Small survey teams inspect harbour walls, dams and moorings from open boats. They need a tethered underwater inspection vehicle with lights. Its pilot must find a defect by video, then take flash-lit stereo pictures from which the defect can be measured.

We are a start-up. The first five vehicles must reach users this season, and 30 a year follow. Direct cost should stay under €20,000 a vehicle, and special tooling under €5,000 in the first year.

The boats have no generator; crews own chargers for 22.2 V packs. The vehicle works in fresh and salt water, and two people lift it. It carries the crews' acoustic beacon (65 mm across, 89 mm high, two M4 threads 44 mm apart, clear view upward) and recovery marker (41 mm across, 62 mm high, one M5 thread). The data tether is 9.5 mm thick and has a separate 4 mm pull line.

We have a general machine shop and a test tank. Suppliers offer casting, moulding, printing, sheet work, extrusion, plastics cutting, coating, electronics and marine fittings.

| Need | Target or limit |
|---|---|
| Working depth | 250 m, IP68 |
| Length × width × height | 700 × 1,200 × 650 mm |
| Mass in air | 35 kg |
| Upward pull on the grip | 570 N |
| Speed | 1.5 knots, within 5° of level |
| Work per charge | 1 h at 1 knot |
| Measuring error at 1 m | 3 mm |
| Picture smear at 1 knot | 1 mm |
| Flash source to nearer lens | at least 250 mm |
| Pilot's line of sight | 60° up and down |
| Without power | floats up; at most 1 kg light |
| Knock on a flash light | 100 N, no lasting bend |

**Design reasoning**

**What depth and speed ask**

Sea water at 250 m presses with 2.5 MPa. Marine fittings are sold for 300 m, so I size every housing for 3 MPa. I estimate a drag of 100 N at 2 knots, still to be tested. That makes 56 N at 1.5 knots and 25 N at 1 knot; the tether's drag must be added.

**Keeping the cameras level**

The level thrusters sit 311 mm above the ground and the centre of mass at 243 mm. At 1.5 knots the nose-down moment is 56 × 0.068 = 3.8 N m. The vehicle's own righting moment is at most 29.2 × 9.81 × 0.020 = 5.7 N m, so thrusters must hold the pitch.

| Choice | Taken | Alternative | Why it loses |
|---|---|---|---|
| Thrusters | four level, four upright | four level, two upright | one upright pair cannot hold pitch and depth together; 3.8 of 5.7 N m means 42° nose down |
| Height of level thrusters | beside the hull | at the centre of mass | their 97 mm ducts would reach down to 195 mm, into battery tubes that reach up to 228 mm |
| Batteries | a tube on each side | behind the hull | 400 mm of hull and 397 mm of pack exceed 700 mm |
| Motors | flooded | dry, with shaft seals | eight moving seals at 3 MPa |
| Frame | HDPE | aluminium | HDPE just floats; each litre of aluminium needs 1.7 kg of lift |
| Propellers | printed | moulded | two hands need two moulds, out of a €5,000 tooling budget |

The upright pairs stand 131 mm apart. Holding level takes 3.8 / 0.131 = 29 N from each pair. The aft pair gives 100 N. The middle pair gives about 73 N, because battery tubes and skid cover part of its jets.

**A thruster without a shaft seal**

Each thruster should give 50 N. Through the open ring between the 80 mm duct and 39 mm hub, water leaves at about 3.6 m/s, so the ideal power is 50 × 3.6 / 2 = 90 W. At 3,500 rpm that is 0.25 N m. The motor gives 0.35 N m steadily and 0.55 N m at peak, and drives the propeller directly.

The stator is potted. The 5 mm shaft runs in water-lubricated PPS bushes with 0.07 mm of play. Level thrusters stand at 35°, so four give 4 × 50 × cos 35° = 164 N ahead and also steer sideways. Eight motors at 7.7 A draw 62 A; the controller allows 32 A from each of two packs.

**Housings at 3 MPa**

The electronics hull is 6061 tube, 110 mm outside with a 4 mm wall. As a long tube it buckles at 155,000 × (4/106)³ = 8.3 MPa. A 3 mm wall would buckle at 3.4 MPa, too near the load. Tube in 6061 also suits the price better than titanium, but needs hard anodising and zinc anodes.

The stereo head lies under the hull, since ahead of it it would break the length limit. Its lenses are 166 mm apart, about as wide as the head allows between skid sides 280 mm apart. With 4.8 mm lenses, a 1 µm error on the sensor becomes 1,000² / (166 × 4.8) × 0.001 = 1.3 mm at 1 m. Both cameras share one dowelled plate, so that their relation survives service.

The pilot camera tilts about its dome's centre. Its servo, with 0.18 N m at stall, drives it through 1:1 gears. The moving mass is tens of grams close to the axis and asks for only a few mN m.

**Light away from the lenses**

Lights near the lens light up drifting particles. Two 14 mm bars therefore carry four panels out to the sides. The panels flash 32 emitters of 1,100 lm for 1.4 ms; at 0.51 m/s the picture smears by 0.7 mm.

A 100 N knock at a lower panel's outer end acts 383 mm beyond the skid. The bar's 2 mm wall then sees 38,300 / 199 = 192 MPa, against a yield of about 240 MPa. Clamps turn by ±30° about the bar and lock with set screws. Four small steady lamps serve the pilot.

**Floating and lifting**

PVC foam of 250 kg/m³ crushes at 5 MPa. About 11 litres lift 8 kg. The floats go high, under and over the deck. Foam blocks fill the room below the hull and round the stereo head, and batteries and trim weights go low. Two trim weights suit fresh water and four the sea.

At 570 N the printed grip, 28 mm wide and about 11 mm thick with rounded edges, over a 115 mm opening, sees about 32 MPa, counted as simply supported with the pull at one point. PA12 breaks at about 45 MPa. The 8 mm deck bends between side plates at about 12 MPa, half of HDPE's yield.

**Thirty a year, almost no tooling**

| Pieces | Material | Process and its demands |
|---|---|---|
| Hull and battery tubes | 6061-T6 | drawn tube; the ends are bored for seals, and the battery tubes are also grooved and drilled |
| Caps, lamp bodies, bezels, dome retainers | 6061-T6 | turned, then milled or drilled |
| Stereo housing, camera plate, panel housings | 6061-T6 | milled; inside corners rounded for the cutter |
| Light bars | 6061-T6 | sawn from tube, drilled in a jig |
| Frames, side plates, deck, skid | HDPE | routed from 8 to 12 mm sheet; edge holes in a jig |
| Floats and blocks | foam | routed or milled, then painted |
| Propellers, spiders, brackets, clamps, handle, guard | PA12 | powder printed; free shapes, no moulds |
| Ducts | acetal | turned, slots milled |
| Rotor cups; shafts | 430 steel; 316 steel | turned and painted; turned and ground |
| Tray; deck rim, dome guards, tube keepers | 6061-T6; 5052-H32 | laser cut flat |

Motors, speed controllers, cameras, computers, domes, glass, packs, connectors and penetrators are bought.

**Cables decide the order of assembly**

Motor cables are potted at the motor, so their free ends must be threaded through frames and rear cap. The electronics tray therefore hangs open from the rear cap while thrusters, lamps and beacon are connected. The hull tube then slides over it from the front, and four tie rods close it.

For service the front cap comes off and the tube slides forward, started by two M5 jacking screws. The head leaves by four M4 screws and five plugs. Packs charge in their tubes through wet-mate connectors. The tether's pull line ends at an eye on the last frame, so its connector carries no pull.

**Check against the brief**

| Target | Verdict |
|---|---|
| 250 m, IP68 | to be tested; sized for 300 m |
| Size | met: 615 × 1,067 × 561 mm; about 650 mm long over the bends of the battery cables |
| 35 kg | met on estimate: 28 kg budget, 29.2 kg by adding up the pieces, 30 kg with four trim weights |
| 570 N on the grip | to be tested; by calculation the grip keeps a margin of 1.4 |
| 1.5 knots, within 5° | to be tested; 164 N ahead and 73 N of trim against 56 and 29 N |
| 1 h at 1 knot | to be tested; 80% of 266 Wh over about 75 W of thrust and 87 W of electronics gives 1.3 h, and one pack only 40 min |
| 3 mm at 1 m | to be tested after calibration |
| 1 mm smear | met: 0.7 mm |
| 250 mm from lens | met: about 320 mm at the upper panels' worst aim |
| 60° line of sight | met: clear to 78°, where the dome ring begins |
| Floats up, at most 1 kg light | to be tested; about 0.5 kg light at the surface, 0.25 kg at 300 m |
| 100 N knock | bars met; printed clamps, the handle's nose and the skid's toes to be tested; the aim slips, since a clamp holds only about 2 N m and 100 N at mid-panel, 41.5 mm from the bar's axis, asks for 4.2 N m; the clamps need a firmer lock |
| 22.2 V packs | met in voltage: six cells of 3.7 V in series; a lead from the crews' chargers to the tubes' connectors isn't in the model yet |
| Beacon, marker, tether | met: the beacon stands above everything else, the marker on the deck; the tether has a connector and its pull line an eye |
| €20,000 and €5,000 | not costed; propellers, brackets and guards need no moulds; all pieces must be priced before release |
| Two people lift it | open: 15 kg each, but the only grip takes one hand; a second handhold must be added |
| Five vehicles this season | not shown; delivery times and shop hours must be worked out |

These weak spots stay open. The righting arm is only 20 mm, so level flight depends on the controller; if that can't hold 5°, weight must go lower. The rotor cups rust if their paint is damaged, so they need a tougher coating. At steep tilt the dome ring hides part of the pilot's picture, which the buyer has yet to judge. The upper panels' cables have little slack to spare between full aim and the front propellers, so their clips must be set with care, to a cable length that the drawings must still give.

design.py (build123d, millimetres) builds the pieces and their assembly, and ends with product, the parts list, where each made piece names the folder of its shop programs. Its other words: bodies: what moves as one, the first standing still; joins: how the copies of a body hold; joints: a tree, each at 0 in the pose drawn; stops: copies that meet at the end of a range; couples: gears, screws, belts and cables; cables: drawn only; order: each copy with the way it comes from, and how far; show: about six seconds of the product at work; yearly: how many are made in a year; spec: the ratings, loads, sizes and flows of such a product; drives: what moves each axis; tools: tool points with their payload; balances: it walks, flies, swims or balances. Part 1 of 4:

FILE: design.py
"""Tethered inspection ROV with eight thrusters, a stereo camera skid and four strobe panels.

x runs to port, y aft and z up; the skid's toes stand on z = 0.
"""
import functools
import math

from build123d import *


# ---- threads and seals; screws without a lock nut go in with a sealing thread-locker, which keeps water out of the threads, and O-rings are greased
PITCH = {2: 0.4, 2.5: 0.45, 3: 0.5, 4: 0.7, 5: 0.8, 6: 1.0, 8: 1.25, 10: 1.5, 14: 1.5, 16: 1.5}
CLEAR = {2: 2.4, 2.5: 2.9, 3: 3.4, 4: 4.5, 5: 5.5, 6: 6.6}
HEX = {3: 5.5, 4: 7, 5: 8, 16: 24}
KEY = {2: 1.5, 2.5: 2, 3: 2.5, 4: 3, 5: 4, 6: 5}
GROOVE = {1.5: (2.1, 1.2), 2: (2.8, 1.6), 2.5: (3.4, 2.0)}  # O-ring cord: width and depth, 20% squeeze
LEAD_IN = 0.5
PLATE = 12  # HDPE sheet of the frame
CORNER = 3.5  # inside corners of routed plates
DOWEL_D = 10  # cross dowels that take the frame's M5 screws
PLATE_NUT_D, PLATE_NUT_FLANGE, PLATE_NUT_L = 6, (9, 1), 11  # flanged M4 inserts, which their screws draw against the plate
NUT_T, NUT_SEAT = 3.2, 10.6  # the nut of a bar's lock screw, and how far from the bar's axis it bears
FITTING_HEX = {8: 11, 10: 14, 14: 18}  # across the flats of penetrators and connectors; a slotted socket of 20 passes between M10 ones
HEAD_CABLE, BEACON_CABLE, PANEL_CABLE, LAMP_CABLE, LAMP_CORE = 6, 5, 5, 3.5, 1.2  # each has a penetrator whose seal is made for its size
ANODE_D, ANODE_L, ANODE_STUD, ANODE_TAP = 10, 30, 5, 6.2  # zinc, on an M5 stud

# ---- pressure hull and pilot dome
HULL_Z, HULL_D, HULL_L = 311, 110, 400  # length
HULL_BORE, HULL_SEAT, SPIGOT_L, SPIGOT_BORE = 102, 103, 18, 92  # the wall buckles at 8 MPa, and 300 m of water give 3
SPIGOT_GROOVES = (5.5, 12)
FRONT_CAP_T, REAR_CAP_T, CAP_HALF, CAP_BORE = 17, 12, 66, 70
TIE_RODS = [(58, 29), (-58, 29), (44, -43), (-44, -43)]
EAR_R, TIE_ROD_L = 8, 450
DOME_R, DOME_WALL, DOME_FLANGE_D, DOME_FLANGE_T, DOME_SEAL_D = 40, 5, 92, 4, 80
DOME_RING_T, DOME_RING_HALF, DOME_RING_FLAT, DOME_PCD = 8, 57, 25, 102
GUARD_T, GUARD_SCREWS = 4, (-38, 12)
JACK_HOLES, JACK_LUG_R = [(0, HULL_D / 2), (0, -HULL_D / 2)], 5.5  # two M5 screws in place of the anodes push the tube off the rear cap
PORT_RINGS = [(38, 12, 15), (18.5, 6, 0)]  # rear cap ports: radius, count, first angle

# ---- camera tilt and electronics
TILT_Y = -FRONT_CAP_T
GEAR_MODULE, GEAR_TEETH, GEAR_W, GEAR_X, GEAR_BACKLASH = 1, 30, 5, 16, 0.15
GEAR_SCREW_R, GEAR_SCREW_SEAT, CAMERA_SCREW_X, CAMERA_W, PIVOT_SEAT, SPLINE_SEAT = 7, 2, 8, 22, 4.1, (4.75, 2.7)
FORK_X, FORK_T, BRACKET_T, BRACKET_PCD = 22, 5, 5, 79
SERVO_X, SERVO_Y, SERVO_EARS = 4.9, TILT_Y + GEAR_MODULE * GEAR_TEETH, (-19.2, 8.6)
TRAY_Z, TRAY_T, TRAY_HALF, TRAY_Y = -16, 5, 40, (30, 381)
TRAY_FOOT_X, TRAY_FOOT_W, TRAY_FOOT_Y, TRAY_FOOT_Z, TRAY_FOOT_SCREW_Z = 23, 15, (-38, -14), (-20.5, -6), -15  # y from the rear cap
TRAY_SCREWS = [(x, y) for y in (367, 376) for x in (-TRAY_FOOT_X, TRAY_FOOT_X)]
RING_SCREWS, CAMERA_PLUG_Y, CAMERA_PLUG_SIZE = [(-32, 36), (32, 36)], 36, (24, 10, 6)
STANDOFF, PCB_T = 6, 1.6
COMPUTER_Y, COMPUTER_SIZE, COMPUTER_HOLES = 82, (56, 80), (49, 58)
CONTROL_Y, CONTROL_SIZE, CONTROL_HOLES = 162, (70, 72), (61, 63)
POWER_Y, POWER_SIZE, POWER_HOLES, POWER_PROPS = 283, (70, 160), (60, 150), [(30, -14), (-30, -14)]
FUSE_PEGS, FUSE_PEG_D = [(12, 49), (-12, 49)], 2.4  # the pegs of the two blade fuse holders
STROBE_SIZE, STROBE_HOLES = (110, 60), (84, 51)
MODEM_Y, NETWORK_Y, MODULE_SCREW_Y = 80, 160, 16
ESC_SIZE, ESC_X, ESC_Y, ESC_WIRE_Y, ESC_WIRE_X = (17, 32, 9), (-28.5, -9.5, 9.5, 28.5), (242, 306), -25, 2.5
SIGNAL_SLOT_Y, SIGNAL_LANES = 191, (-12, -4, 4, 12, -14.5, -6.5, 6.5, 14.5)
POWER_PLUGS = {"battery": (12, 63), "control": (-16, -12), "switch": (1, -12), "head": (16, -12), "lower lamp": (8.5, -58), "upper lamp": (25.5, -58)}
CONTROL_PLUGS = {"depth": (-15, 12), "leak": (-3, 12), "beacon": (9, 12), "power": (0, 21), "computer": (12, -30), "servo": (-12, -30)}
STROBE_PLUGS = {"panel": (48, 14), "supply": (48, 0), "computer": (0, 0)}

# ---- thrusters: z runs from the inlet along the flow, x toward the foot
DUCT_D, DUCT_BORE, DUCT_L, DUCT_EXIT_D, RIM_BAND, RIM_SKIRT_D = 97, 80, 72, 86, 5, 90
RIM_SEAT_D, RIM_SCREW_Z = RIM_SKIRT_D + 0.2, 10
DUCT_SEAM = (96, 26, 0.8)  # diameter, place and width
FOOT_X, FOOT_Z, FOOT_SQUARE, FOOT_PAD, SADDLE_X = 51, 32, 19, 32, 43.5
ARM_Z, ARM_T, ARM_TIP_R, ARM_HOLE_Z = (14, 28), 7, 44.5, 21
MOTOR_CABLE, CABLE_WAY, CABLE_ARM_T, MOTOR_LEAD_X = 5.5, 6, 9, 10.5  # three cores of 1 mm2
MOTOR_CORE, CORE_PITCH, SHEATH_END = 1.8, 1.9, 16  # the sheath ends this far from the motor's axis
POTTING_WELL, POTTING_SLEEVE, POTTING_END, LEAD_HOLE = (7.5, 17, 9), (9, 6.4), 30, 6.5  # the well: from, to, width; the sleeve round the sheath: height, width
HUB_D, NOSE_TIP, NOSE_SCREW_Y = 39, -27, 11.5
FLUSH_W, FLUSH_HOLE, FLUSH_X = 5, 4, -10.5  # the propeller drives water through the motor and the nose cone, past the front bush
TUBE_FLANGE_Z, TUBE_FLANGE_D, TUBE_D, TUBE_END = 24, 30, 10, 50
THRUST_WASHER = (12, 1)  # diameter and thickness; it turns with the cup and runs on the rear bush's flange
STATOR_D, STATOR_Z, MAGNET_D = 28, (31, 47), (28.8, 31.2)
CUP_D, CUP_BORE, CUP_Z, CUP_WEB, CUP_SCREW_Y = 35.6, 31.4, (29, 57), 5, 9  # the cup's wall carries the flux from magnet to magnet
SHAFT_D, SHAFT_FIT, SHAFT_Z, COLLAR_Z = 5, (4.93, 5.03), (6, 59.5), 6.85  # it runs in the bushes with 0.07 of play and is pressed into the cup
CLIP_GROOVE = (4, 0.75)  # diameter and width for the DIN 6799 clip that takes reverse thrust
PROP_D, PROP_PITCH, PROP_Z, PROP_BLADES = 78, 80, 43, 3
VECTOR_ANGLE = 35
FRONT_INLET, REAR_INLET = (134, -11, HULL_Z), (157, 436, HULL_Z)
HEAVE_INLETS = [(165, 190, 376), (141, 321, 309)]  # the first pair, just ahead of the centre of mass, lifts; the second blows upward and holds the tail down
WEDGE_H, WEDGE_SCREW_Z, SADDLE_GRIP = 52, 20, 5
WEDGE_SCREW_Y, TOE_SCREW_Y, TOE_T = {"front": 86, "rear": 405}, {"front": 24, "rear": 441}, 12  # two screws at each end of a level thruster's bracket; the toe lies under the duct
MOUNT_EAR_T, MOUNT_EAR_R, PYLON_SCREW_Y = 8, 7, 55  # the ears' screws are driven from outboard

# ---- frame
FRAME_Y = (46, 161, 277, 394)  # front frame, cross tie, two rear frames
FRAME_HALF, FRAME_TOP, WING_Z, SIDE_SCREW_Z, SIDE_DOWEL_X = 70, 364, 243, 253, 54
SHELF_Z, SHELF_HALF, SHELF_Y, SHELF_SCREW_X, SHELF_DOWEL_Z = 168, 86, (18, 400), 70, 196
SIDE_Y, TAB_Y, TAB_W, TAB_DOWEL_Z = (4, 452), (122, 243, 380), 30, 362
DECK_Z, DECK_T, DECK_RIM_T, DECK_RIM_W, DECK_RIM_SCREWS, DECK_PORT_D = 382, 8, 3, 11, 30, 84
DECK_PLAN = [(165, -10, 32), (187, 112, 30), (226, 150, 45), (226, 215, 60), (200, 340, 50), (166, 375, 30), (150, 456, 35)]
FLOAT_PLAN = [(151, 2.5, 22), (178, 160, 120), (137, 443, 25)]
FLOAT_CROWN_Y, FLOAT_FLANK, FLOAT_BLEND = (180, 395), 24, 12
FLOAT_EDGE, FLOAT_H, FLOAT_BAY_R, FLOAT_SEAT, FLOAT_BOLT_X = 14, 44, 51, 12, FRAME_HALF + PLATE / 2
BELLY, BELLY_H = (94, 84, 140, 128), 16  # the lower float's bulge behind each upper lamp
HULL_TROUGH, LAMP_TROUGH = (HULL_D + 13, 450), (47, 46)  # diameter and length
BLOCK_H, BLOCK_SEAT = 62, 40
BLOCKS = {"Front block": ((198, 50, BLOCK_H), (40, 11), [15]),  # size, bolt from the middle, and the middle y of each copy
          "Middle block": ((198, 102, BLOCK_H), (60, 0), [219]),
          "Inner block": ((176, 102, BLOCK_H), (60, -11), [103.5, 335.5])}  # a third hangs under the shelf, on the bolts of the second
BLOCK_REBATE = 8  # cables pass the inner blocks' edges here
TOW_EYE, CLIP_AT, CLIP_REACH = (54, 224), (103, 305), 10.5  # the clip leaves an upper panel's cable slack for the whole aim, and keeps it from the front propeller

# ---- handle, beacon and marker
HANDLE_HALF, HANDLE_FOOT, HANDLE_BOLTS, HANDLE_SEAT, HANDLE_SCREW, HANDLE_GRIP = 14, (96, 258), (112, 247), 438, (124, 438), 8
HAND_Y, HAND_SILL, HAND_WELL_X = (121, 236), 400, 42  # the window goes on down into a well of the float, for a whole hand
BEACON_Y, BEACON_Z, BEACON_D, BEACON_H, BEACON_SCREW_Y = 290, 472, 65, 89, 22
BEACON_SEAMS, BEACON_SEAM_W, BEACON_GLAND = (11, 24), 0.8, (14, 11, 17)  # the gland's nut: across the flats, and from and to under the base
MOUNT_L, MOUNT_SCREW_Y, MOUNT_TOP_T, MOUNT_NECK, MOUNT_HALF = 30, 8, 5, 36, 28
MARKER_AT, MARKER_D, MARKER_H = (49, 382), 41, 62

# ---- lamps and battery tubes
LAMP_D, LAMP_L, BEZEL_T, BEZEL_BORE, BEZEL_PCD = 42, 46, 6, 23, 33.5
LAMP_GLASS_D, LAMP_GLASS_T, LAMP_SEAL_D, LAMP_ROOM_D, LAMP_FLOOR = 27, 4, 22.5, 20, 16
LAMP_BOARD_D, LAMP_SCREW_X, LAMP_WIRE_X, LAMP_WIRE_Y, LAMP_TAIL = 19, 6.4, 1.4, -6, 24
UPPER_LAMP, LOWER_LAMP = (83, -6, 360), (122, -11, 205)
BATTERY_D, BATTERY_BORE, BATTERY_L, PLUG_L, PLUG_SCREW = 45, 39, 440, 18, 5
BATTERY_SEAT, BATTERY_MOUTH, MOUTH_L = 39.6, 41.2, (14, 8)  # the seals pass the screw holes in the wider mouths with 0.3 a side to spare
END_CAP_L, END_CAP_CROWN, END_CAP_ROOM, END_CAP_GRIP = 20, 11, (32, 16), (37, 2, 10)  # the room takes the pack's plugs; the grip groove: diameter, from, to
END_CAP_PORTS, END_CAP_ANODES = {14: -8.5, 10: 10.5}, [(3, 13.5), (3, -13.5)]  # x of the connector's and the relief valve's thread
PACK_D, PACK_L, TUBE_LAMP_BORE, TUBE_LAMP_SEAT = 38.4, 397, 18, 44  # a potted feed-through on that seat parts the lamp's room from the pack's
TUBE_TURN, TUBE_KEY = 60, (22, 8)  # a screw of the lamp, this far inboard of upright, keys the tube by its head in a notch of the front frame: place and diameter
KEEPER_T, KEEPER_GROOVE, KEEPER_HALF, KEEPER_HEEL = 4, (43, 4.2), 25.5, (42, 19)  # a fork on the last frame, in a groove of this diameter and width
KEEPER_SCREW, KEEPER_NUT = (27, 18), (7, 15)  # inboard of the tube's axis and each side of it; shank and flange of the M5 inserts

# ---- skid and stereo head
SKID_X, SKID_T, SKID_TOP, SKID_SCREW_Z, SKID_DOWEL_X = 140, 10, 187, 177, 103
SKID_HEEL = (262, 284, 319)
CROSS_Y, CROSS_Z, CROSS_H, CROSS_T, CROSS_SCREW_Z = (114, 298), 25, 20, 12, 39
CROSS_PIN_Z, CROSS_PIN_DEPTH, CROSS_WAIST = 30, 8, 110  # a pin beside each screw keeps the crossmember from turning
TRIM_SIZE, TRIM_SCREW_X, TRIM_AFT, TRIM_SEAT, TRIM_X = (80, 40, 12), 20, 12, 6, (-81, 0, 81)  # three seats on each crossmember; a weight fits either way round
TRIM = [(TRIM_X[0], CROSS_Y[1]), (TRIM_X[2], CROSS_Y[1])]  # for fresh water; the sea takes one more in the middle of each crossmember
POST_TIES = {"Post tie": ((262, 115), 21, 38.5, 5), "Rear post tie": ((361, 103), 29, 23.5, 6)}  # (y, z), the post's rake and width, and the cable
HEAD_Z, HEAD_SPAN, BASELINE = 97, 160, 166
HOOD_Y, HOOD_L, HOOD_R, HOOD_WALL, HOOD_MOUTH, HOOD_THROAT, HOOD_DEPTH = 22, 70, 70, 3, (94, 91), (69, 66), 28
HOOD_SCREWS = [(x, y) for x in (-24, 24) for y in (-53.5, 53.5)]
HOUSING_Y, HOUSING_L, HOUSING_R, HOUSING_ROOM_R, HOUSING_FRONT_T = 156, 92, 51, 43, 14
FLANGE_R, FLANGE_T, PAD_HALF, LID_T, LID_SEAL_R, LID_SCREW_R = 59, 10, 34, 12, 47, 54.5
HANGERS = [(x, y) for x in (-22, 22) for y in (104, 136)]
SPACER_HALF, SPACER_SCREWS = 42, [(x, y) for x in (-32, 32) for y in (182, 226)]  # behind the lid, where a driver reaches them from below
PORT_R, PORT_WALL, PORT_FLANGE_D, PORT_BORE, PORT_SEAL_D = 38, 5, 82, 60, 71
RETAINER_D, RETAINER_T, RETAINER_PCD = 96, 7, 89
PORT_SEAT_D, PORT_SEAT, PORT_CUSHION, PORT_CUSHION_D = PORT_FLANGE_D + 0.2, 1.5, GROOVE[2][1], 81  # the seat centres the dome, and an O-ring under the retainer cushions it
LID_PILOT, CORE_HALF, CORE_WINDOW = (4, 3), 112, (49.5, 49)
CAMERA_PLATE_T, STEREO_SCREW, HEAD_COMPUTER_SCREW_X = 6, 15, 33
PLATE_SCREWS, PLATE_DOWELS = [(x, y) for x in (-47, 47) for y in (-22, 22)], [(-20, 0), (20, 0)]
LID_PORTS = [(72, 20), (-72, 20), (72, -20), (-72, -20), (100, 0), (-100, 0)]
LID_ANODES = [(20, -33), (-20, -33)]

# ---- light bars and panels
BAR_D, BAR_WALL, BAR_Y, UPPER_BAR_Z, LOWER_BAR_Z = 14, 2, 28, 427, 18
UPPER_CLAMP_X, LOWER_CLAMP_X, CLAMP_HALF, CLAMP_SOCKET, CLAMP_SCREW_X, CLAMP_FRONT = 258, 467, 16, 12, 8.5, 14
CLAMP_BACK, CLAMP_DROP, CLAMP_PLATE_T, CLAMP_PIVOT = 13.5, 16, 7, (22, -5)
UPPER_TILT, UPPER_TOE, LOWER_TOE, AIM = 14, 6, 17, 30
STOP_SCREW, STOP_HOLE, STOP_REACH = 4, 4.1, 12
FLOOD_HOLE, FLOOD_INSET = 2.5, 24
BAR_COLLAR_D, BAR_COLLAR_T, BAR_COLLAR_SCREW, TIE_X = 32, 10, 11.5, 260
PANEL_SIZE, PANEL_BODY, PANEL_LIP, PANEL_ROUND = (84, 51), 33, (9, 12), 1.5
PANEL_BOLT_X, PANEL_BOLT_Z, PANEL_GLAND_Z, PANEL_WIRE_X = (2, 32), -24, -20, -26
WINDOW_SIZE, WINDOW_T, GASKET_T, PANEL_ROOM, PANEL_BOARD = (75, 43), 10, 0.5, (71, 39), (70, 38)  # at 3 MPa the glass bends at 29 MPa, a quarter of its strength
PANEL_DIMPLE_X, PANEL_DIMPLE_Z, PANEL_DIMPLE = 30, -18, (6, 1.2)  # on the face opposite the clamp: diameter and depth
PANEL_DEPTH, PANEL_RIB, PANEL_LEDGE = 28, 8, 12  # the hollow behind the board
REFLECTOR_T, CELL, EMITTER_D, EMITTER_PITCH = 3, 15.6, 14, (17.2, 21)
INSULATOR_T, RELIEF_X = 0.5, (PANEL_WIRE_X, 0, -PANEL_WIRE_X)  # the reliefs make room for the solder joints and the ballasts
PANEL_FLOOR = WINDOW_T + GASKET_T + REFLECTOR_T + INSULATOR_T + PCB_T

X, Y, Z = Vector(1, 0, 0), Vector(0, 1, 0), Vector(0, 0, 1)
UP = (Align.CENTER, Align.CENTER, Align.MIN)
SIDES = (1, -1)


# ---------------------------------------------------------------- drawing aids
def outline(points, plane=Plane.XY):
    """A closed sketch through (u, v) or (u, v, corner radius)."""
    with BuildSketch(plane) as sketch:
        with BuildLine():
            Polyline(*[p[:2] for p in points], close=True)
        make_face()
        for u, v, radius in (p for p in points if len(p) == 3):
            fillet(sketch.vertices().sort_by_distance((u, v, 0))[0], radius)
    return sketch.sketch


def both_sides(half):
    """A half outline and its mirror image about u = 0."""
    return [*half, *[(-p[0], *p[1:]) for p in reversed(half)]]


def rounded_box(u0, v0, u1, v1, *radius):
    return [(u0, v0, *radius), (u1, v0, *radius), (u1, v1, *radius), (u0, v1, *radius)]


def grid(width, height):
    return [(a * width / 2, b * height / 2) for a in SIDES for b in SIDES]


def bolt_circle(diameter, count, start=0):
    turns = [math.radians(start + 360 * k / count) for k in range(count)]
    return [(diameter / 2 * math.cos(a), diameter / 2 * math.sin(a)) for a in turns]


def at(point, way=Z, across=None):
    """The place whose z axis points along way."""
    return Location(Plane(origin=point, z_dir=way, x_dir=across) if across else Plane(origin=point, z_dir=way))


def on(points, z):
    return [(u, v, z) for u, v in points]


def turned(points, mode=Mode.ADD):
    """Revolves an (r, z) outline about z."""
    revolve(outline(points, Plane.XZ), Axis.Z, mode=mode)


def prism(points, start, end, plane=Plane.XY, mode=Mode.ADD):
    extrude(outline(points, plane.offset(start)), end - start, dir=plane.z_dir, mode=mode)


def block(x0, x1, y0, y1, z0, z1, mode=Mode.ADD):
    with Locations(((x0 + x1) / 2, (y0 + y1) / 2, (z0 + z1) / 2)):
        Box(abs(x1 - x0), abs(y1 - y0), abs(z1 - z0), mode=mode)


def bosses(starts, way, d, length, mode=Mode.ADD):
    with Locations(*[at(p, way) for p in starts]):
        Cylinder(d / 2, length, align=UP, mode=mode)


def holes(mouths, way, d, depth):
    bosses(mouths, way, d, depth, Mode.SUBTRACT)


def tapped(mouths, way, m, depth):
    """Blind threads, drilled two pitches deeper."""
    holes(mouths, way, m, depth)
    holes(mouths, way, m - PITCH[m], depth + 2 * PITCH[m])


def countersunk(mouths, way, m, depth):
    """Seats for ISO 10642 heads."""
    holes(mouths, way, CLEAR[m], depth)
    with Locations(*[at(p, way) for p in mouths]):
        Cone(1.12 * m, CLEAR[m] / 2, 1.12 * m - CLEAR[m] / 2, align=UP, mode=Mode.SUBTRACT)


def insert_seats(mouths, way, m, depth):
    holes(mouths, way, m + 1, depth)


def nut_pockets(places, front):
    """Lock screws for a bar along x: each nut goes in from the bore and bears on the wall in front of it."""
    for place in places:
        with BuildSketch(Plane(origin=Vector(place) - Y * NUT_SEAT, x_dir=Z, z_dir=Y)) as pocket:
            RegularPolygon(HEX[4] / 2 + 0.15, 6, major_radius=False)
        extrude(pocket.sketch, NUT_SEAT + NUT_T / 2 + 0.4, mode=Mode.SUBTRACT)
    holes(places, -Y, CLEAR[4], front + 1)


def stadium(radius, z=0):
    """The stereo head's section: two half circles HEAD_SPAN apart."""
    with BuildSketch(Plane.XY.offset(z)) as sketch:
        SlotCenterToCenter(HEAD_SPAN, 2 * radius)
    return sketch.sketch


def face_groove(centres, z, ring_bore, cord):
    """O-ring grooves in a face that looks along +z."""
    width, depth = GROOVE[cord]
    with BuildSketch(Plane.XY.offset(z)) as rings:
        with Locations(*centres):
            Circle((ring_bore + cord + width) / 2)
            Circle((ring_bore + cord - width) / 2, mode=Mode.SUBTRACT)
    extrude(rings.sketch, -depth, mode=Mode.SUBTRACT)


def shaft_groove(z, bore, cord):
    """The groove of an O-ring that seals in a bore."""
    width, depth = GROOVE[cord]
    turned([(bore / 2 - depth, z - width / 2), (bore / 2, z - width / 2), (bore / 2, z + width / 2), (bore / 2 - depth, z + width / 2)], Mode.SUBTRACT)


# ---------------------------------------------------------------- thruster
FOOT_HOLES = [(FOOT_X, y, FOOT_Z + z) for y, z in grid(FOOT_SQUARE, FOOT_SQUARE)]
NOSE_HOLES = [(0, side * NOSE_SCREW_Y) for side in SIDES]
CUP_HOLES = [(0, side * CUP_SCREW_Y) for side in SIDES]


def nozzle():
    """The duct's body of revolution, with the seat of the inlet rim."""
    with BuildPart() as ring:
        with BuildSketch(Plane.XZ):
            with BuildLine():
                Polyline((DUCT_EXIT_D / 2, DUCT_L), (DUCT_BORE / 2, DUCT_L), (DUCT_BORE / 2, ARM_Z[0]), (RIM_SEAT_D / 2, ARM_Z[0]),
                         (RIM_SEAT_D / 2, RIM_BAND), (DUCT_D / 2, RIM_BAND), (DUCT_D / 2, ARM_HOLE_Z))
                TangentArc((DUCT_D / 2, ARM_HOLE_Z), (DUCT_EXIT_D / 2, DUCT_L), tangent=(0, 1))
            make_face()
        revolve(axis=Axis.Z)
    return ring.part


def make_duct():
    body, (seam_d, seam_z, seam_w) = nozzle(), DUCT_SEAM
    with BuildPart() as duct:
        add(body)
        turned([(seam_d / 2, seam_z), (DUCT_D, seam_z), (DUCT_D, seam_z + seam_w), (seam_d / 2, seam_z + seam_w)], Mode.SUBTRACT)
        with BuildSketch(Plane.XY.offset(ARM_Z[0])):  # slots for the spider's arms
            with PolarLocations(0, 2, 0, 180):
                RectangleRounded(2 * ARM_TIP_R + 0.2, ARM_T + 0.4, 1.6)
            RectangleRounded(ARM_TIP_R + 0.1, CABLE_ARM_T + 0.4, 1.6, align=(Align.MIN, Align.CENTER))
        extrude(amount=ARM_Z[1] - ARM_Z[0], mode=Mode.SUBTRACT)
        for side in SIDES:
            countersunk([(0, side * DUCT_D / 2, z) for z in (RIM_SCREW_Z, ARM_HOLE_Z)], -side * Y, 3, 6)
        holes(FOOT_HOLES, -X, 3, 13)
        block(DUCT_BORE / 2, FOOT_X, -CABLE_WAY / 2, CABLE_WAY / 2, 0, ARM_HOLE_Z + CABLE_WAY / 2, Mode.SUBTRACT)  # the motor slides in with its cable on, and the rim shuts the slot
    return duct.part


def make_inlet_rim():
    with BuildPart() as rim:
        with BuildSketch(Plane.XZ):
            with BuildLine():
                Polyline((DUCT_D / 2, 2), (DUCT_D / 2, RIM_BAND), (RIM_SKIRT_D / 2, RIM_BAND), (RIM_SKIRT_D / 2, ARM_Z[0] - LEAD_IN),
                         (RIM_SKIRT_D / 2 - LEAD_IN, ARM_Z[0]), (DUCT_BORE / 2, ARM_Z[0]), (DUCT_BORE / 2, 10))
                TangentArc((DUCT_BORE / 2, 10), (RIM_SKIRT_D / 2 - 1, 0), tangent=(0, -1))
                Line((RIM_SKIRT_D / 2 - 1, 0), (DUCT_D / 2 - 2, 0))
                TangentArc((DUCT_D / 2 - 2, 0), (DUCT_D / 2, 2), tangent=(1, 0))
            make_face()
        revolve(axis=Axis.Z)
        holes([(0, -DUCT_D / 2, RIM_SCREW_Z)], Y, 3, DUCT_D)
    return rim.part


def potting_room():
    """The well in the spider's front face where the cable's cores meet the stator's leads, and the sleeve round the sheath's end."""
    x0, x1, width = POTTING_WELL
    with BuildPart() as room:
        prism(rounded_box(x0, -width / 2, x1, width / 2, 1), ARM_Z[0], TUBE_FLANGE_Z)
        with BuildSketch(Plane.YZ.offset(x1 - 0.5)):
            with Locations((0, ARM_HOLE_Z)):
                SlotOverall(*POTTING_SLEEVE, rotation=90)
        extrude(amount=POTTING_END - x1 + 0.5)
    return room.part


def make_motor_potting():
    """Poured into the well under vacuum: it seals the cores from the stator's coat to the sheath."""
    room, coat, bend = potting_room(), STATOR_Z[0] - 2, SHEATH_END - MOTOR_LEAD_X
    with BuildPart() as resin:
        add(room)
        bosses([(MOTOR_LEAD_X, 0, TUBE_FLANGE_Z)], Z, LEAD_HOLE, coat - TUBE_FLANGE_Z)
        holes([(SHEATH_END, 0, ARM_HOLE_Z)], X, MOTOR_CABLE, POTTING_END)
        with BuildSketch(Plane.XY.offset(ARM_HOLE_Z + bend), mode=Mode.PRIVATE) as cores:
            with Locations((MOTOR_LEAD_X, 0)), GridLocations(0, CORE_PITCH, 1, 3):
                Circle(MOTOR_CORE / 2)
        extrude(cores.sketch, bend, mode=Mode.SUBTRACT)
        revolve(cores.sketch.faces(), Axis((SHEATH_END, 0, ARM_HOLE_Z + bend), -Y), 90, mode=Mode.SUBTRACT)
    return resin.part


def make_spider():
    """The motor's base: a hub and four streamlined arms, one of which holds the cable."""
    (z0, z1), room = ARM_Z, potting_room()
    with BuildPart() as spider:
        for plane, end in ((Plane.YZ, 0), (Plane.XZ, ARM_TIP_R)):
            prism(rounded_box(-ARM_T / 2, z0, ARM_T / 2, z1, 3.2), -ARM_TIP_R, end, plane)
        prism(rounded_box(-CABLE_ARM_T / 2, z0, CABLE_ARM_T / 2, z1, 4.2), 0, ARM_TIP_R, Plane.YZ)  # the thicker arm clocks the motor in its duct
        chamfer([e for e in spider.edges() if max(abs(e.center().X), abs(e.center().Y)) > ARM_TIP_R - 0.01], 0.8)
        bosses([(0, 0, z0)], Z, HUB_D, z1 - z0)
        holes([(0, 0, z0)], Z, TUBE_D + 0.3, z1 - z0)
        holes([(0, 0, TUBE_FLANGE_Z)], Z, TUBE_FLANGE_D + 0.5, z1 - z0)
        holes(on(NOSE_HOLES, z0), Z, CLEAR[3], z1 - z0)
        holes([(ARM_TIP_R, 0, ARM_HOLE_Z)], -X, CABLE_WAY, ARM_TIP_R - 9)
        add(room, mode=Mode.SUBTRACT)
        holes([(FLUSH_X, 0, z0)], Z, FLUSH_HOLE, z1 - z0)
        for side in SIDES:
            insert_seats([(0, side * ARM_TIP_R, ARM_HOLE_Z)], -side * Y, 3, 8)
    return spider.part


def make_nose_cone():
    base = ARM_Z[0]
    with BuildPart() as cone:
        with BuildSketch(Plane.XZ):
            with BuildLine():
                Polyline((0, NOSE_TIP), (0, -12), (7.5, -4), (7.5, base), (HUB_D / 2, base))
                TangentArc((HUB_D / 2, base), (1, NOSE_TIP), tangent=(0, -1))
                Line((1, NOSE_TIP), (0, NOSE_TIP))
            make_face()
        revolve(axis=Axis.Z)
        holes(on(NOSE_HOLES, base), -Z, CLEAR[3], 12)
        holes(on(NOSE_HOLES, TUBE_FLANGE_Z + 4 - 25), -Z, 6, 30)
        block(FLUSH_X - FLUSH_HOLE / 2, HUB_D, -FLUSH_W / 2, FLUSH_W / 2, COLLAR_Z - 1, base, Mode.SUBTRACT)  # the water's way from the skin, past collar and bush, to the spider's hole
    return cone.part


def make_bearing_tube():
    z0, flange, r = ARM_Z[0], TUBE_FLANGE_Z, TUBE_D / 2 - 0.02
    with BuildPart() as tube:
        turned([(3.5, z0), (r - 0.3, z0), (r, z0 + 0.3), (r, flange), (TUBE_FLANGE_D / 2, flange), (TUBE_FLANGE_D / 2, flange + 4), (6.5, flange + 4),
                (6.5, STATOR_Z[0]), (r, STATOR_Z[0]), (r, TUBE_END - 0.3), (r - 0.3, TUBE_END), (3.5, TUBE_END)])
        holes(on(NOSE_HOLES, flange), Z, 3, 4)
        holes([(MOTOR_LEAD_X, 0, flange)], Z, LEAD_HOLE, 4)  # motor leads
        holes([(FLUSH_X, 0, flange)], Z, FLUSH_HOLE, 4)
    return tube.part


def make_rotor_cup():
    z0, z1 = CUP_Z
    with BuildPart() as cup:
        turned([(CUP_BORE / 2, z0), (CUP_D / 2, z0), (CUP_D / 2, z1 - LEAD_IN), (CUP_D / 2 - LEAD_IN, z1), (SHAFT_D / 2, z1), (SHAFT_D / 2, z1 - CUP_WEB),
                (CUP_BORE / 2, z1 - CUP_WEB)])
        holes(on(CUP_HOLES, z1), -Z, 3, CUP_WEB)
        holes(on([(10, 0), (-10, 0)], z1), -Z, 5.5, CUP_WEB)  # cooling water
    return cup.part


def make_shaft():
    r, seat, (start, end), (groove_d, groove_w) = SHAFT_FIT[0] / 2, CUP_Z[1] - CUP_WEB, SHAFT_Z, CLIP_GROOVE
    with BuildPart() as shaft:
        turned([(0, start), (r - 0.3, start), (r, start + 0.3), (r, seat), (SHAFT_FIT[1] / 2, seat), (SHAFT_FIT[1] / 2, end - 0.3), (r - 0.3, end), (0, end)])
        turned(rounded_box(groove_d / 2, CUP_Z[1], SHAFT_D, CUP_Z[1] + groove_w), Mode.SUBTRACT)
    return shaft.part


def make_propeller():
    """Three blades of constant pitch on a hub that slips over the rotor cup."""
    z0, z1 = CUP_Z
    with BuildPart() as propeller:
        for radius, chord, thick in ((17, 24, 3.6), (25, 21, 3), (33, 17, 2.4), (40, 12, 1.8)):
            with BuildSketch(Plane.YZ.offset(radius)):
                with Locations((0, PROP_Z)):
                    Ellipse(chord / 2, thick / 2, rotation=math.degrees(math.atan(PROP_PITCH / (2 * math.pi * radius))))
        blade = loft(mode=Mode.PRIVATE)
        with PolarLocations(0, PROP_BLADES, 90):
            add(blade)
        turned([(0, z0), (HUB_D / 2, z0), (HUB_D / 2, z1 + 2, 14), (8, DUCT_L + 2, 4), (0, DUCT_L + 2)])
        turned([(PROP_D / 2, z0), (DUCT_D, z0), (DUCT_D, z1), (PROP_D / 2, z1)], Mode.SUBTRACT)
        holes([(0, 0, z0)], Z, CUP_D + 0.4, z1 - z0)
        holes([(0, 0, z1)], Z, 10, SHAFT_Z[1] - z1 + 0.5)  # the shaft's end and its clip
        holes(on(CUP_HOLES, z1), Z, CLEAR[3], 4)
        holes(on(CUP_HOLES, z1 + 3), Z, 6, 20)
        holes(on([(10, 0), (-10, 0)], z1), Z, 4, 20)  # cooling water
    return propeller.part


def mirrored(piece, plane):
    other = mirror(piece, plane)
    with BuildPart() as twin:
        add(other)
    return twin.part


def make_left_propeller():
    return mirrored(make_propeller(), Plane.XZ)


def make_stator():
    """Nine wound teeth under a waterproof coat."""
    z0, z1 = STATOR_Z
    with BuildPart() as stator:
        with BuildSketch(Plane.XY.offset(z0)):
            Circle(STATOR_D / 2)
            with PolarLocations(STATOR_D / 2, 9, 20):
                Rectangle(5, 1.6, mode=Mode.SUBTRACT)
            Circle(TUBE_D / 2, mode=Mode.SUBTRACT)
        extrude(amount=z1 - z0)
        with Locations((0, 0, z0 - 2)), PolarLocations(9.8, 9):
            Box(5, 4.4, z1 - z0 + 4, align=UP)
    return stator.part


def make_magnet_ring():
    """Twelve coated magnets in a thin carrier."""
    with BuildPart() as ring:
        with BuildSketch(Plane.XY.offset(STATOR_Z[0])):
            Circle(MAGNET_D[1] / 2)
            Circle(MAGNET_D[0] / 2, mode=Mode.SUBTRACT)
            with PolarLocations(MAGNET_D[0] / 2, 12):
                Rectangle(1.2, 1.2, mode=Mode.SUBTRACT)
        extrude(amount=STATOR_Z[1] - STATOR_Z[0])
    return ring.part


def make_shaft_collar():
    """DIN 705 A, 5 x 10 x 6."""
    with BuildPart() as collar:
        turned([(SHAFT_D / 2, 0), (5, 0), (5, 6), (SHAFT_D / 2, 6)])
        holes([(5, 0, 3)], -X, 3, 5)
    return collar.part


def thruster_place(inlet, flow, foot, side=1):
    flip = lambda v: Vector(side * v[0], v[1], v[2])
    return at(flip(inlet), flip(flow), flip(foot))


SIN, COS = math.sin(math.radians(VECTOR_ANGLE)), math.cos(math.radians(VECTOR_ANGLE))
THRUSTERS = {"front": (FRONT_INLET, (SIN, COS, 0), (-COS, SIN, 0)), "rear": (REAR_INLET, (-SIN, COS, 0), (-COS, -SIN, 0)),
             "middle heave": (HEAVE_INLETS[0], (0, 0, -1), (-1, 0, 0)), "aft heave": (HEAVE_INLETS[1], (0, 0, 1), (-1, 0, 0))}
SIDE_X = FRAME_HALF + PLATE


def point(place, x, y, z):
    return (place * Pos(x, y, z)).position


def saddle(place, foot):
    """Beds a duct in a mount: the seats of its four screws, and the way of its cable."""
    holes([point(place, SADDLE_X - 2, y, z) for _, y, z in FOOT_HOLES], foot, CLEAR[3], FOOT_X + SADDLE_GRIP - SADDLE_X + 2)
    holes([point(place, x + SADDLE_GRIP, y, z) for x, y, z in FOOT_HOLES], foot, 6.4, 60)
    holes([point(place, SADDLE_X, 0, ARM_HOLE_Z)], foot, CABLE_WAY + 0.5, 70)


def toe_screws(station):
    """The (y, z) of the two screws that go from inboard into the toe of a level thruster's bracket."""
    return [(TOE_SCREW_Y[station], HULL_Z + side * WEDGE_SCREW_Z) for side in SIDES if station in TOE_SCREW_Y]


def mount_screws(station):
    """The (y, z) of the two screws that go through a mount's ears into the side plate."""
    if station in WEDGE_SCREW_Y:
        return [(WEDGE_SCREW_Y[station], HULL_Z + side * WEDGE_SCREW_Z) for side in SIDES]
    middle = point(thruster_place(*THRUSTERS[station]), DUCT_D / 2, 0, FOOT_Z)
    return [(middle.Y + side * PYLON_SCREW_Y, round(middle.Z)) for side in SIDES]


def wedge(station, root):
    """The bracket that sets a level thruster at its angle; z = 0 is the thruster's height. Full thrust pulls on a pair of its screws with 97 N at most."""
    inlet, flow, foot = THRUSTERS[station]
    place, screw_y, toe_y = thruster_place((*inlet[:2], 0), flow, foot), WEDGE_SCREW_Y[station], TOE_SCREW_Y[station]
    bed = [point(place, x, 0, FOOT_Z + side * FOOT_PAD / 2) for x, side in ((FOOT_X, -1), (SADDLE_X, -1), (SADDLE_X, 1), (FOOT_X, 1))]
    duct = place * nozzle()
    with BuildPart() as bracket:
        prism([(SIDE_X, root[0]), *[(p.X, p.Y) for p in bed], (SIDE_X, root[1])], -WEDGE_H / 2, WEDGE_H / 2)
        block(SIDE_X, SIDE_X + MOUNT_EAR_T, screw_y - MOUNT_EAR_R, screw_y + MOUNT_EAR_R, -WEDGE_H / 2, WEDGE_H / 2)
        block(SIDE_X, SIDE_X + TOE_T, toe_y - math.copysign(MOUNT_EAR_R, screw_y - toe_y), (toe_y + screw_y) / 2, -WEDGE_H / 2, WEDGE_H / 2)
        add(duct, mode=Mode.SUBTRACT)
        saddle(place, foot)
        for side in SIDES:
            block(SIDE_X + MOUNT_EAR_T, inlet[0], screw_y - 5, screw_y + 5, side * (WEDGE_SCREW_Z - 5), side * WEDGE_H, Mode.SUBTRACT)
            block(SIDE_X + TOE_T, inlet[0], toe_y + math.copysign(5, screw_y - toe_y), 2 * toe_y - screw_y, side * (WEDGE_SCREW_Z - 5), side * WEDGE_H, Mode.SUBTRACT)
        holes([(SIDE_X, screw_y, side * WEDGE_SCREW_Z) for side in SIDES], X, CLEAR[4], MOUNT_EAR_T)
        holes([(SIDE_X, toe_y, side * WEDGE_SCREW_Z) for side in SIDES], X, PLATE_NUT_D, TOE_T)
    return bracket.part


def make_front_bracket():
    return wedge("front", (31, 96))


def make_rear_bracket():
    return wedge("rear", (400, 448))


def pylon(station):
    """The saddle of a heave thruster, with a wing to each screw; y = 0 is the thruster's axis."""
    (x, _, z), flow, foot = THRUSTERS[station]
    place, level, tip = thruster_place((x, 0, z), flow, foot), mount_screws(station)[0][1], PYLON_SCREW_Y + MOUNT_EAR_R
    front, duct = point(place, SADDLE_X, 0, FOOT_Z + FOOT_PAD / 2).X, place * nozzle()
    wing = [(SIDE_X, tip), (SIDE_X + MOUNT_EAR_T, tip), (SIDE_X + MOUNT_EAR_T, PYLON_SCREW_Y - MOUNT_EAR_R), (front, FOOT_PAD / 2)]
    with BuildPart() as mount:
        prism([*wing, *[(u, -v) for u, v in reversed(wing)]], level - FOOT_PAD / 2, level + FOOT_PAD / 2)
        add(duct, mode=Mode.SUBTRACT)
        holes([place.position], flow, DUCT_BORE + 2, DUCT_L)
        saddle(place, foot)
        holes([(SIDE_X, side * PYLON_SCREW_Y, level) for side in SIDES], X, CLEAR[4], MOUNT_EAR_T)
    return mount.part


def make_long_pylon():
    return pylon("middle heave")


def make_short_pylon():
    return pylon("aft heave")


# ---------------------------------------------------------------- hull: z points forward, but aft in the rear cap, y up
DOME_SCREWS = bolt_circle(DOME_PCD, 6, 30)
BRACKET_SCREWS = bolt_circle(BRACKET_PCD, 4, 45)
HULL_PORTS = [p for radius, count, start in PORT_RINGS for p in bolt_circle(2 * radius, count, start)]


def make_hull_tube():
    seat = SPIGOT_L + 1
    half = [(HULL_D / 2, 0), (HULL_SEAT / 2 + 0.8, 0), (HULL_SEAT / 2, 2), (HULL_SEAT / 2, seat), (HULL_BORE / 2, seat + 2)]
    with BuildPart() as tube:
        turned([*half, *[(r, HULL_L - z) for r, z in reversed(half)]])
    return tube.part


def spigot():
    """The plug of a hull cap, below z = 0, with two O-ring grooves."""
    r = HULL_SEAT / 2 - 0.04
    turned([(SPIGOT_BORE / 2, 0), (r, 0), (r, 1 - SPIGOT_L), (r - 0.6, -SPIGOT_L), (SPIGOT_BORE / 2, -SPIGOT_L)])
    for z in SPIGOT_GROOVES:
        shaft_groove(-z, HULL_SEAT, 2.5)


def eared(body, thickness):
    """A flange with an ear for each tie rod."""
    with BuildSketch() as flange:
        add(body)
        for x, y in TIE_RODS:
            with Locations((0.9 * x, 0.9 * y)):
                SlotCenterToCenter(0.2 * math.hypot(x, y), 2 * EAR_R, rotation=math.degrees(math.atan2(y, x)))
        roots = [v for v in flange.vertices() if any(EAR_R + 0.01 < math.hypot(v.X - x, v.Y - y) < 2 * EAR_R for x, y in TIE_RODS)]
        fillet(roots, 4.5)
    extrude(flange.sketch, thickness)
    holes(on(TIE_RODS, 0), Z, CLEAR[5], thickness)


def make_front_cap():
    with BuildPart() as cap:
        prism(both_sides([(50, -64, 6), (CAP_HALF, -48, 6), (CAP_HALF, 36, 7), (48, 37.5, 6), (DOME_RING_FLAT + 2, DOME_RING_HALF, 6)]), 0, FRONT_CAP_T)
        spigot()
        holes([(0, 0, 0)], Z, CAP_BORE, FRONT_CAP_T)
        face_groove([(0, 0)], FRONT_CAP_T, DOME_SEAL_D, 2.5)
        holes(on(TIE_RODS, 0), Z, CLEAR[5], FRONT_CAP_T)
        tapped(on(DOME_SCREWS, FRONT_CAP_T), -Z, 4, 10)
        tapped(on(BRACKET_SCREWS, 0), Z, 3, 7)
        for side in SIDES:
            tapped([(side * CAP_HALF, y, FRONT_CAP_T / 2) for y in GUARD_SCREWS], -side * X, 4, 8)
    return cap.part


def make_rear_cap():
    with BuildSketch() as disc:
        Circle(HULL_D / 2)
        with Locations(*JACK_HOLES):
            Circle(JACK_LUG_R)
        fillet([v for v in disc.vertices() if abs(v.X) < 2 * JACK_LUG_R], 4.5)
    with BuildPart() as cap:
        eared(disc.sketch, REAR_CAP_T)
        spigot()
        holes(on(HULL_PORTS, 0), Z, 10, REAR_CAP_T)  # M10 x 1.5 penetrator ports
        holes(on(JACK_HOLES, 0), Z, 5, REAR_CAP_T)
        tapped([(side * TRAY_FOOT_X, TRAY_FOOT_SCREW_Z, 0) for side in SIDES], Z, 4, 7.2)
    return cap.part


def make_dome_ring():
    half, flat = DOME_RING_HALF, DOME_RING_FLAT
    with BuildPart() as ring:
        prism(both_sides([(flat, -half, 5), (36, -51, 5), (52, -51, 7.5), (52, -34, 5), (half, -flat, 5), (half, 21, 4.5), (CAP_HALF - 0.5, 21, 3),
                          (CAP_HALF - 0.5, 36.5, 7), (46, 36.5, 5), (flat, half, 5)]), 0, DOME_RING_T)
        holes([(0, 0, 0)], Z, 2 * DOME_R + 1, DOME_RING_T)
        holes([(0, 0, 0)], Z, DOME_FLANGE_D + 0.6, DOME_FLANGE_T)
        holes(on(DOME_SCREWS, 0), Z, CLEAR[4], DOME_RING_T)
        holes(on(TIE_RODS, 0), Z, CLEAR[5], DOME_RING_T)
    return ring.part


def dome(radius, wall, flange_d):
    with BuildPart() as port:
        Sphere(radius, 0, 90, align=None)
        Cylinder(flange_d / 2, DOME_FLANGE_T, align=UP)
        Sphere(radius - wall, mode=Mode.SUBTRACT)
    return port.part


def make_pilot_dome():
    return dome(DOME_R, DOME_WALL, DOME_FLANGE_D)


def make_dome_guard():
    """The pierced cheek beside the dome: x runs aft and y up, from the hull's axis."""
    with BuildPart() as guard:
        prism([(0, -56, 2), (0, 26, 2), (-68, 26, 8), (-71, -20, 60), (-56, -53, 22)], 0, GUARD_T)
        holes([(-FRONT_CAP_T / 2, y, 0) for y in GUARD_SCREWS], Z, CLEAR[4], GUARD_T)
        for window in ([(-60, 8, 2), (-44, 8, 2), (-44, 19, 2), (-60, 19, 2)], [(-62, -14, 2), (-36, -8, 2), (-36, 1, 2), (-62, 1, 2)],
                       [(-58, -34, 2), (-30, -34, 2), (-30, -15, 2), (-61, -22, 2)]):
            prism(window, 0, GUARD_T, mode=Mode.SUBTRACT)
    return guard.part


def make_sleeve(bore, outside, length):
    with BuildPart() as sleeve:
        turned([(bore / 2, 0), (outside / 2, 0), (outside / 2, length), (bore / 2, length)])
    return sleeve.part

# ---------------------------------------------------------------- inside the hull: the vehicle's axes, from the hull's axis
def make_camera_bracket():
    ring = Plane.XZ.offset(-BRACKET_T)
    with BuildPart() as bracket:
        with BuildSketch(ring):
            Circle(SPIGOT_BORE / 2 - 0.4)
            Circle(CAP_BORE / 2 - 1, mode=Mode.SUBTRACT)
        extrude(amount=BRACKET_T)
        for side in SIDES:
            fork = [(BRACKET_T, -7), (BRACKET_T, 7), (TILT_Y - 7, 7, 6.9), (TILT_Y - 7, -7, 6.9)]
            prism(fork, side * FORK_X, side * (FORK_X + FORK_T), Plane.YZ)
            block(side * FORK_X, side * 38, 0, BRACKET_T, -7, 7)
            block(side * FORK_X, side * 31, -8, 0, -7, 7)
        holes([(FORK_X, SERVO_Y, 0)], X, GEAR_MODULE * (GEAR_TEETH + 3), 3.6)  # room to press the servo's gear on
        block(SERVO_X - 4, SERVO_X, 0, SERVO_Y + 12, -38, 38)
        block(SERVO_X - 4, SERVO_X, SERVO_Y - 6.4, SERVO_Y + 6.4, -6.4, 17, Mode.SUBTRACT)
        for z0, z1 in ((17, 22.5), (-12, -6.4)):
            block(SERVO_X - 7.5, SERVO_X, SERVO_Y - 3, SERVO_Y + 3, z0, z1)
        holes([(SERVO_X, SERVO_Y, -x) for x in SERVO_EARS], -X, 1.7, 7.5)
        holes([(-FORK_X - FORK_T, TILT_Y, 0)], X, 5.5, 2 * (FORK_X + FORK_T))
        holes([(x, 0, z) for x, z in BRACKET_SCREWS], Y, CLEAR[3], BRACKET_T)
    return bracket.part


def make_cradle():
    """Carries the pilot camera; the tilt axis is x."""
    with BuildPart() as cradle:
        cheek = [(12.5, -10.5), (12.5, 10.5), (-7, 10.5, 5), (-7, -10.5, 5)]
        prism(cheek, -GEAR_X - GEAR_W, GEAR_X, Plane.YZ)
        block(-CAMERA_W / 2 - 0.3, CAMERA_W / 2 + 0.3, -8, 10, -11, 11, Mode.SUBTRACT)
        holes([(side * CAMERA_SCREW_X, 10, 0) for side in SIDES], Y, CLEAR[2], 3)
        holes([(-2, 10, 0)], Y, 6, 3)
        holes([(GEAR_X, 0, side * GEAR_SCREW_R) for side in SIDES], -X, 1.7, 5)
        holes([(-GEAR_X - GEAR_W, 0, 0)], X, PIVOT_SEAT, 2 * GEAR_X + GEAR_W)
    return cradle.part


def spur_teeth():
    """Involute teeth of 20 degrees, the first one on x."""
    pitch_r = GEAR_MODULE * GEAR_TEETH / 2
    base_r, tip_r, root_r = pitch_r * math.cos(math.radians(20)), pitch_r + GEAR_MODULE, pitch_r - 1.25 * GEAR_MODULE
    involute = lambda r: math.tan(a := math.acos(min(base_r / r, 1))) - a
    half = lambda r: (math.pi * GEAR_MODULE - GEAR_BACKLASH) / (4 * pitch_r) + involute(pitch_r) - involute(r)
    flank = lambda side: [(r * math.cos(half(r)), side * r * math.sin(half(r))) for r in (root_r - 0.1, (base_r + pitch_r) / 2, tip_r)]
    with BuildSketch() as tooth:
        with BuildLine():
            ThreePointArc(*flank(1))
            ThreePointArc(*flank(-1))
            Line(flank(1)[0], flank(-1)[0])
            Line(flank(1)[2], flank(-1)[2])
        make_face()
    with BuildSketch() as wheel:
        Circle(root_r)
        with PolarLocations(0, GEAR_TEETH):
            add(tooth.sketch)
    return wheel.sketch


def make_cradle_gear():
    with BuildPart() as gear:
        extrude(spur_teeth(), GEAR_W)
        holes([(0, 0, 0)], Z, PIVOT_SEAT, GEAR_W)
        mouths = [(0, side * GEAR_SCREW_R, GEAR_W) for side in SIDES]
        holes(mouths, -Z, CLEAR[2], GEAR_W)
        holes(mouths, -Z, 5, GEAR_W - GEAR_SCREW_SEAT)
    return gear.part


def make_servo_gear():
    with BuildPart() as gear:
        extrude(spur_teeth(), GEAR_W)
        holes([(0, 0, 0)], Z, CLEAR[2], GEAR_W)
        holes([(0, 0, 0)], Z, *SPLINE_SEAT)  # pressed on the servo's 4.8 mm, 21-tooth spline
    return gear.part


def make_servo_case():
    with BuildPart() as case:
        prism(rounded_box(-16.7, -6.1, 6.1, 6.1, 0.6), -15.9, 6.8)
        prism(rounded_box(-21.45, -6.1, 10.85, 6.1, 1), 0, 2.5)
        bosses([(0, 0, 6.8)], Z, 11.6, 4)
        bosses([(-6.6, 0, 6.8)], Z, 5.6, 4)
        holes([(x, 0, 0) for x in SERVO_EARS], Z, 2.2, 2.5)
        holes([(0, 0, 10.8)], -Z, 5.2, 2)
    return case.part


def make_servo_output():
    with BuildPart() as output:
        bosses([(0, 0, 8.8)], Z, 4.8, 5)
        holes([(0, 0, 13.8)], -Z, 2, 4.5)
    return output.part


def make_pilot_camera():
    with BuildPart() as camera:
        prism(rounded_box(-CAMERA_W / 2, -10, CAMERA_W / 2, 10, 2), -10, -2, Plane.XZ)
        bosses([(0, 2, 0)], -Y, 14, 12)
        bosses([(0, -10, 0)], -Y, 17, 5)
        holes([(0, -15, 0)], Y, 12, 1)
        holes([(side * CAMERA_SCREW_X, 10, 0) for side in SIDES], -Y, 2, 5)
    return camera.part


STANDOFFS = {name: [(x, y + centre) for x, y in grid(*pitch)] for name, centre, pitch in
             (("Video computer", COMPUTER_Y, COMPUTER_HOLES), ("Control board", CONTROL_Y, CONTROL_HOLES), ("Power board", POWER_Y, POWER_HOLES))}
STANDOFFS["Power board"] += [(x, y + POWER_Y) for x, y in POWER_PROPS]
MODULE_SCREWS = [(0, y + side * MODULE_SCREW_Y) for y in (MODEM_Y, NETWORK_Y) for side in SIDES]
ESCS = [(x, y) for y in ESC_Y for x in ESC_X]


def make_tray():
    """Carries the electronics, and leads the speed controllers' heat through its two feet into the rear cap."""
    (y0, y1), fork, inner, outer = TRAY_Y, HULL_L + TRAY_FOOT_Y[0], TRAY_FOOT_X - TRAY_FOOT_W / 2, TRAY_FOOT_X + TRAY_FOOT_W / 2
    with BuildPart() as tray:
        with BuildSketch():
            add(outline(both_sides([(TRAY_HALF, y0, 3), (TRAY_HALF, fork, 3), (outer, fork + 4, 3), (outer, y1, 2), (inner, y1, 2), (inner, fork, 3)])))
            with Locations(*[(x, y + ESC_WIRE_Y) for x, y in ESCS]):
                SlotOverall(12, 7, mode=Mode.SUBTRACT)
            with Locations((0, SIGNAL_SLOT_Y), (0, COMPUTER_Y + 42)):
                SlotOverall(44, 9, mode=Mode.SUBTRACT)
        extrude(amount=TRAY_T)
        holes(on(TRAY_SCREWS + RING_SCREWS + MODULE_SCREWS, 0), Z, CLEAR[3], TRAY_T)
        holes(on([p for four in STANDOFFS.values() for p in four], 0), Z, 3, TRAY_T)
    return tray.part


def make_tray_foot():
    """Hangs the tray on the rear cap; both its faces lie in heat-conducting paste."""
    (y0, y1), (z0, z1), top = TRAY_FOOT_Y, TRAY_FOOT_Z, TRAY_Z + TRAY_T
    with BuildPart() as foot:
        prism([(y0, z1), (y0, top), (y1, top), (y1, z0), (0, z0), (0, z1)], -TRAY_FOOT_W / 2, TRAY_FOOT_W / 2, Plane.YZ)
        holes([(0, y1, TRAY_FOOT_SCREW_Z)], Y, CLEAR[4], -y1)
        holes([(0, y - HULL_L, top) for _, y in TRAY_SCREWS[::2]], Z, 3, z1 - top)
    return foot.part


def make_tray_ring():
    """Carries the tray's front end in the hull's bore."""
    top, root, y0, lug = TRAY_Z + TRAY_T, HULL_BORE / 2 - 3, TRAY_Y[0], RING_SCREWS[0][1] + 5
    with BuildPart() as ring:
        with BuildSketch(Plane.XZ.offset(1 - y0)):
            Circle(HULL_BORE / 2 - 0.5)
            Circle(HULL_BORE / 2 - 6, mode=Mode.SUBTRACT)
        extrude(amount=8)
        chamfer(ring.edges().filter_by(GeomType.CIRCLE).sort_by(SortBy.RADIUS)[-2:], 1)
        for side in SIDES:
            prism([(side * 27, lug), (side * 39, lug), (side * root, y0 + 3), (side * root, y0 - 7), (side * 27, y0 + 1)], top, top + 8)
        holes(on(RING_SCREWS, top), Z, 2.2, 8)
    return ring.part


def circuit_board(size, pitch, props=()):
    with BuildPart() as board:
        prism(rounded_box(-size[0] / 2, -size[1] / 2, size[0] / 2, size[1] / 2, 2), 0, PCB_T)
        holes(on([*grid(*pitch), *props], 0), Z, 3.2, PCB_T)
    return board.part


def make_power_board():
    bare = circuit_board(POWER_SIZE, POWER_HOLES, POWER_PROPS)
    with BuildPart() as board:
        add(bare)
        holes(on(FUSE_PEGS, 0), Z, FUSE_PEG_D, PCB_T)
    return board.part


def make_control_board():
    return circuit_board(CONTROL_SIZE, CONTROL_HOLES)


def make_strobe_board():
    return circuit_board(STROBE_SIZE, STROBE_HOLES)


def make_video_computer():
    with BuildPart() as computer:
        add(circuit_board(COMPUTER_SIZE, COMPUTER_HOLES))
        block(-17, 17, -22, 14, PCB_T, 12)
        with Locations((0, -4, 5)), GridLocations(5, 1, 6, 1):
            Box(2.5, 36, 7, align=UP, mode=Mode.SUBTRACT)
        block(-19, -3, 20, 40, PCB_T, 15)
        block(3, 18, 23, 40, PCB_T, 16)
    return computer.part


def make_module(width, length, height):
    """A cased electronic unit with two M3 holes in its base."""
    with BuildPart() as module:
        prism(rounded_box(-width / 2, -length / 2, width / 2, length / 2, 2), 0, height)
        holes([(0, side * MODULE_SCREW_Y, 0) for side in SIDES], Z, 3, 6)
    return module.part


def make_speed_controller():
    width, length, height = ESC_SIZE
    with BuildPart() as controller:
        prism(rounded_box(-width / 2, 0, width / 2, height, 1.5), -length / 2, length / 2, Plane.XZ)
    return controller.part


def make_leak_probe():
    with BuildPart() as probe:
        prism(rounded_box(-4, 0, 4, 4, 1), 0, 14, Plane.XZ)
    return probe.part


def make_camera_plug():
    """A mated, keyed plug and socket at the hull's front mouth."""
    width, length, height = CAMERA_PLUG_SIZE
    with BuildPart() as plug:
        prism(rounded_box(-width / 2, -length / 2, width / 2, length / 2, 1), 0, height)
        block(-0.2, 0.2, -length, length, 1.5, height, Mode.SUBTRACT)
        block(-4, 4, -length / 2, 2 - length / 2, 1.5, height + 1)
    return plug.part


def bulkhead(m, profile, bore=0, seat=0):
    """A fitting with its own face seal, screwed into a metric port; a thick cable's sheath ends on the seat, and its cores go on."""
    with BuildPart() as fitting:
        turned([(0, -0.8 * m), (m / 2, -0.8 * m), (m / 2, m / 2), *profile, (0, profile[-1][1])])
        hexagon(FITTING_HEX[m], 0, m / 2)
        for d, start in ((bore, -m), (seat, m / 2)):
            if d:
                holes([(0, 0, start)], Z, d, profile[-1][1] - start)
    return fitting.part


def make_penetrator(cable_d):
    return bulkhead(10, [(6.5, 5), (6.5, 14), (4.5, 17)], cable_d)


def make_power_penetrator():
    return bulkhead(10, [(6.8, 5), (6.8, 15), (5.3, 18)], 6.4, 7.7)


def make_small_penetrator(cable_d):
    return bulkhead(8, [(4.5, 4), (4.5, 8), (3.3, 10)], cable_d)


def make_feed_through():
    """Two solid leads, cast in epoxy by its maker."""
    body = bulkhead(8, [(4.5, 4), (4.5, 7)])
    with BuildPart() as fitting:
        add(body)
        holes([(side * LAMP_WIRE_X, 0, -8) for side in SIDES], Z, LAMP_CORE, 16)
    return fitting.part


CONNECTOR_L, BATTERY_CONNECTOR_L = 56, 50  # with their plugs, whose sleeves stand clear of the fittings beside them


def make_connector():
    return bulkhead(10, [(6, 5), (6, 21), (8, 21), (8, 40), (5.5, CONNECTOR_L)])


def make_battery_connector():
    return bulkhead(14, [(8, 7), (8, 16), (10, 16), (10, 34), (5.5, BATTERY_CONNECTOR_L)])


def make_relief_valve():
    return bulkhead(10, [(5.5, 5), (5.5, 7), (6.8, 7), (6.8, 14)])


def make_vent_plug():
    return bulkhead(10, [(5, 20), (6.8, 20), (6.8, 34)])


def make_main_switch():
    return bulkhead(10, [(5, 35), (6.8, 35), (6.8, 50)])


def make_depth_sensor():
    return bulkhead(10, [(5.5, 5), (5.5, 7)])


def make_anode():
    with BuildPart() as anode:
        turned([(0, -ANODE_STUD), (2.5, -ANODE_STUD), (2.5, 0), (ANODE_D / 2, 0), (ANODE_D / 2, ANODE_L, 2), (0, ANODE_L)])
        block(-0.6, 0.6, -ANODE_D, ANODE_D, ANODE_L - 2, ANODE_L, Mode.SUBTRACT)
    return anode.part


# ---------------------------------------------------------------- frame
def frame_foot():
    """The half outline that all cross frames share, out to the skid's inner face."""
    top = SHELF_Z + PLATE
    return [(SHELF_HALF + 4, top, CORNER), (SHELF_HALF + 4, SHELF_Z, 2), (SKID_X, SHELF_Z, 2)]
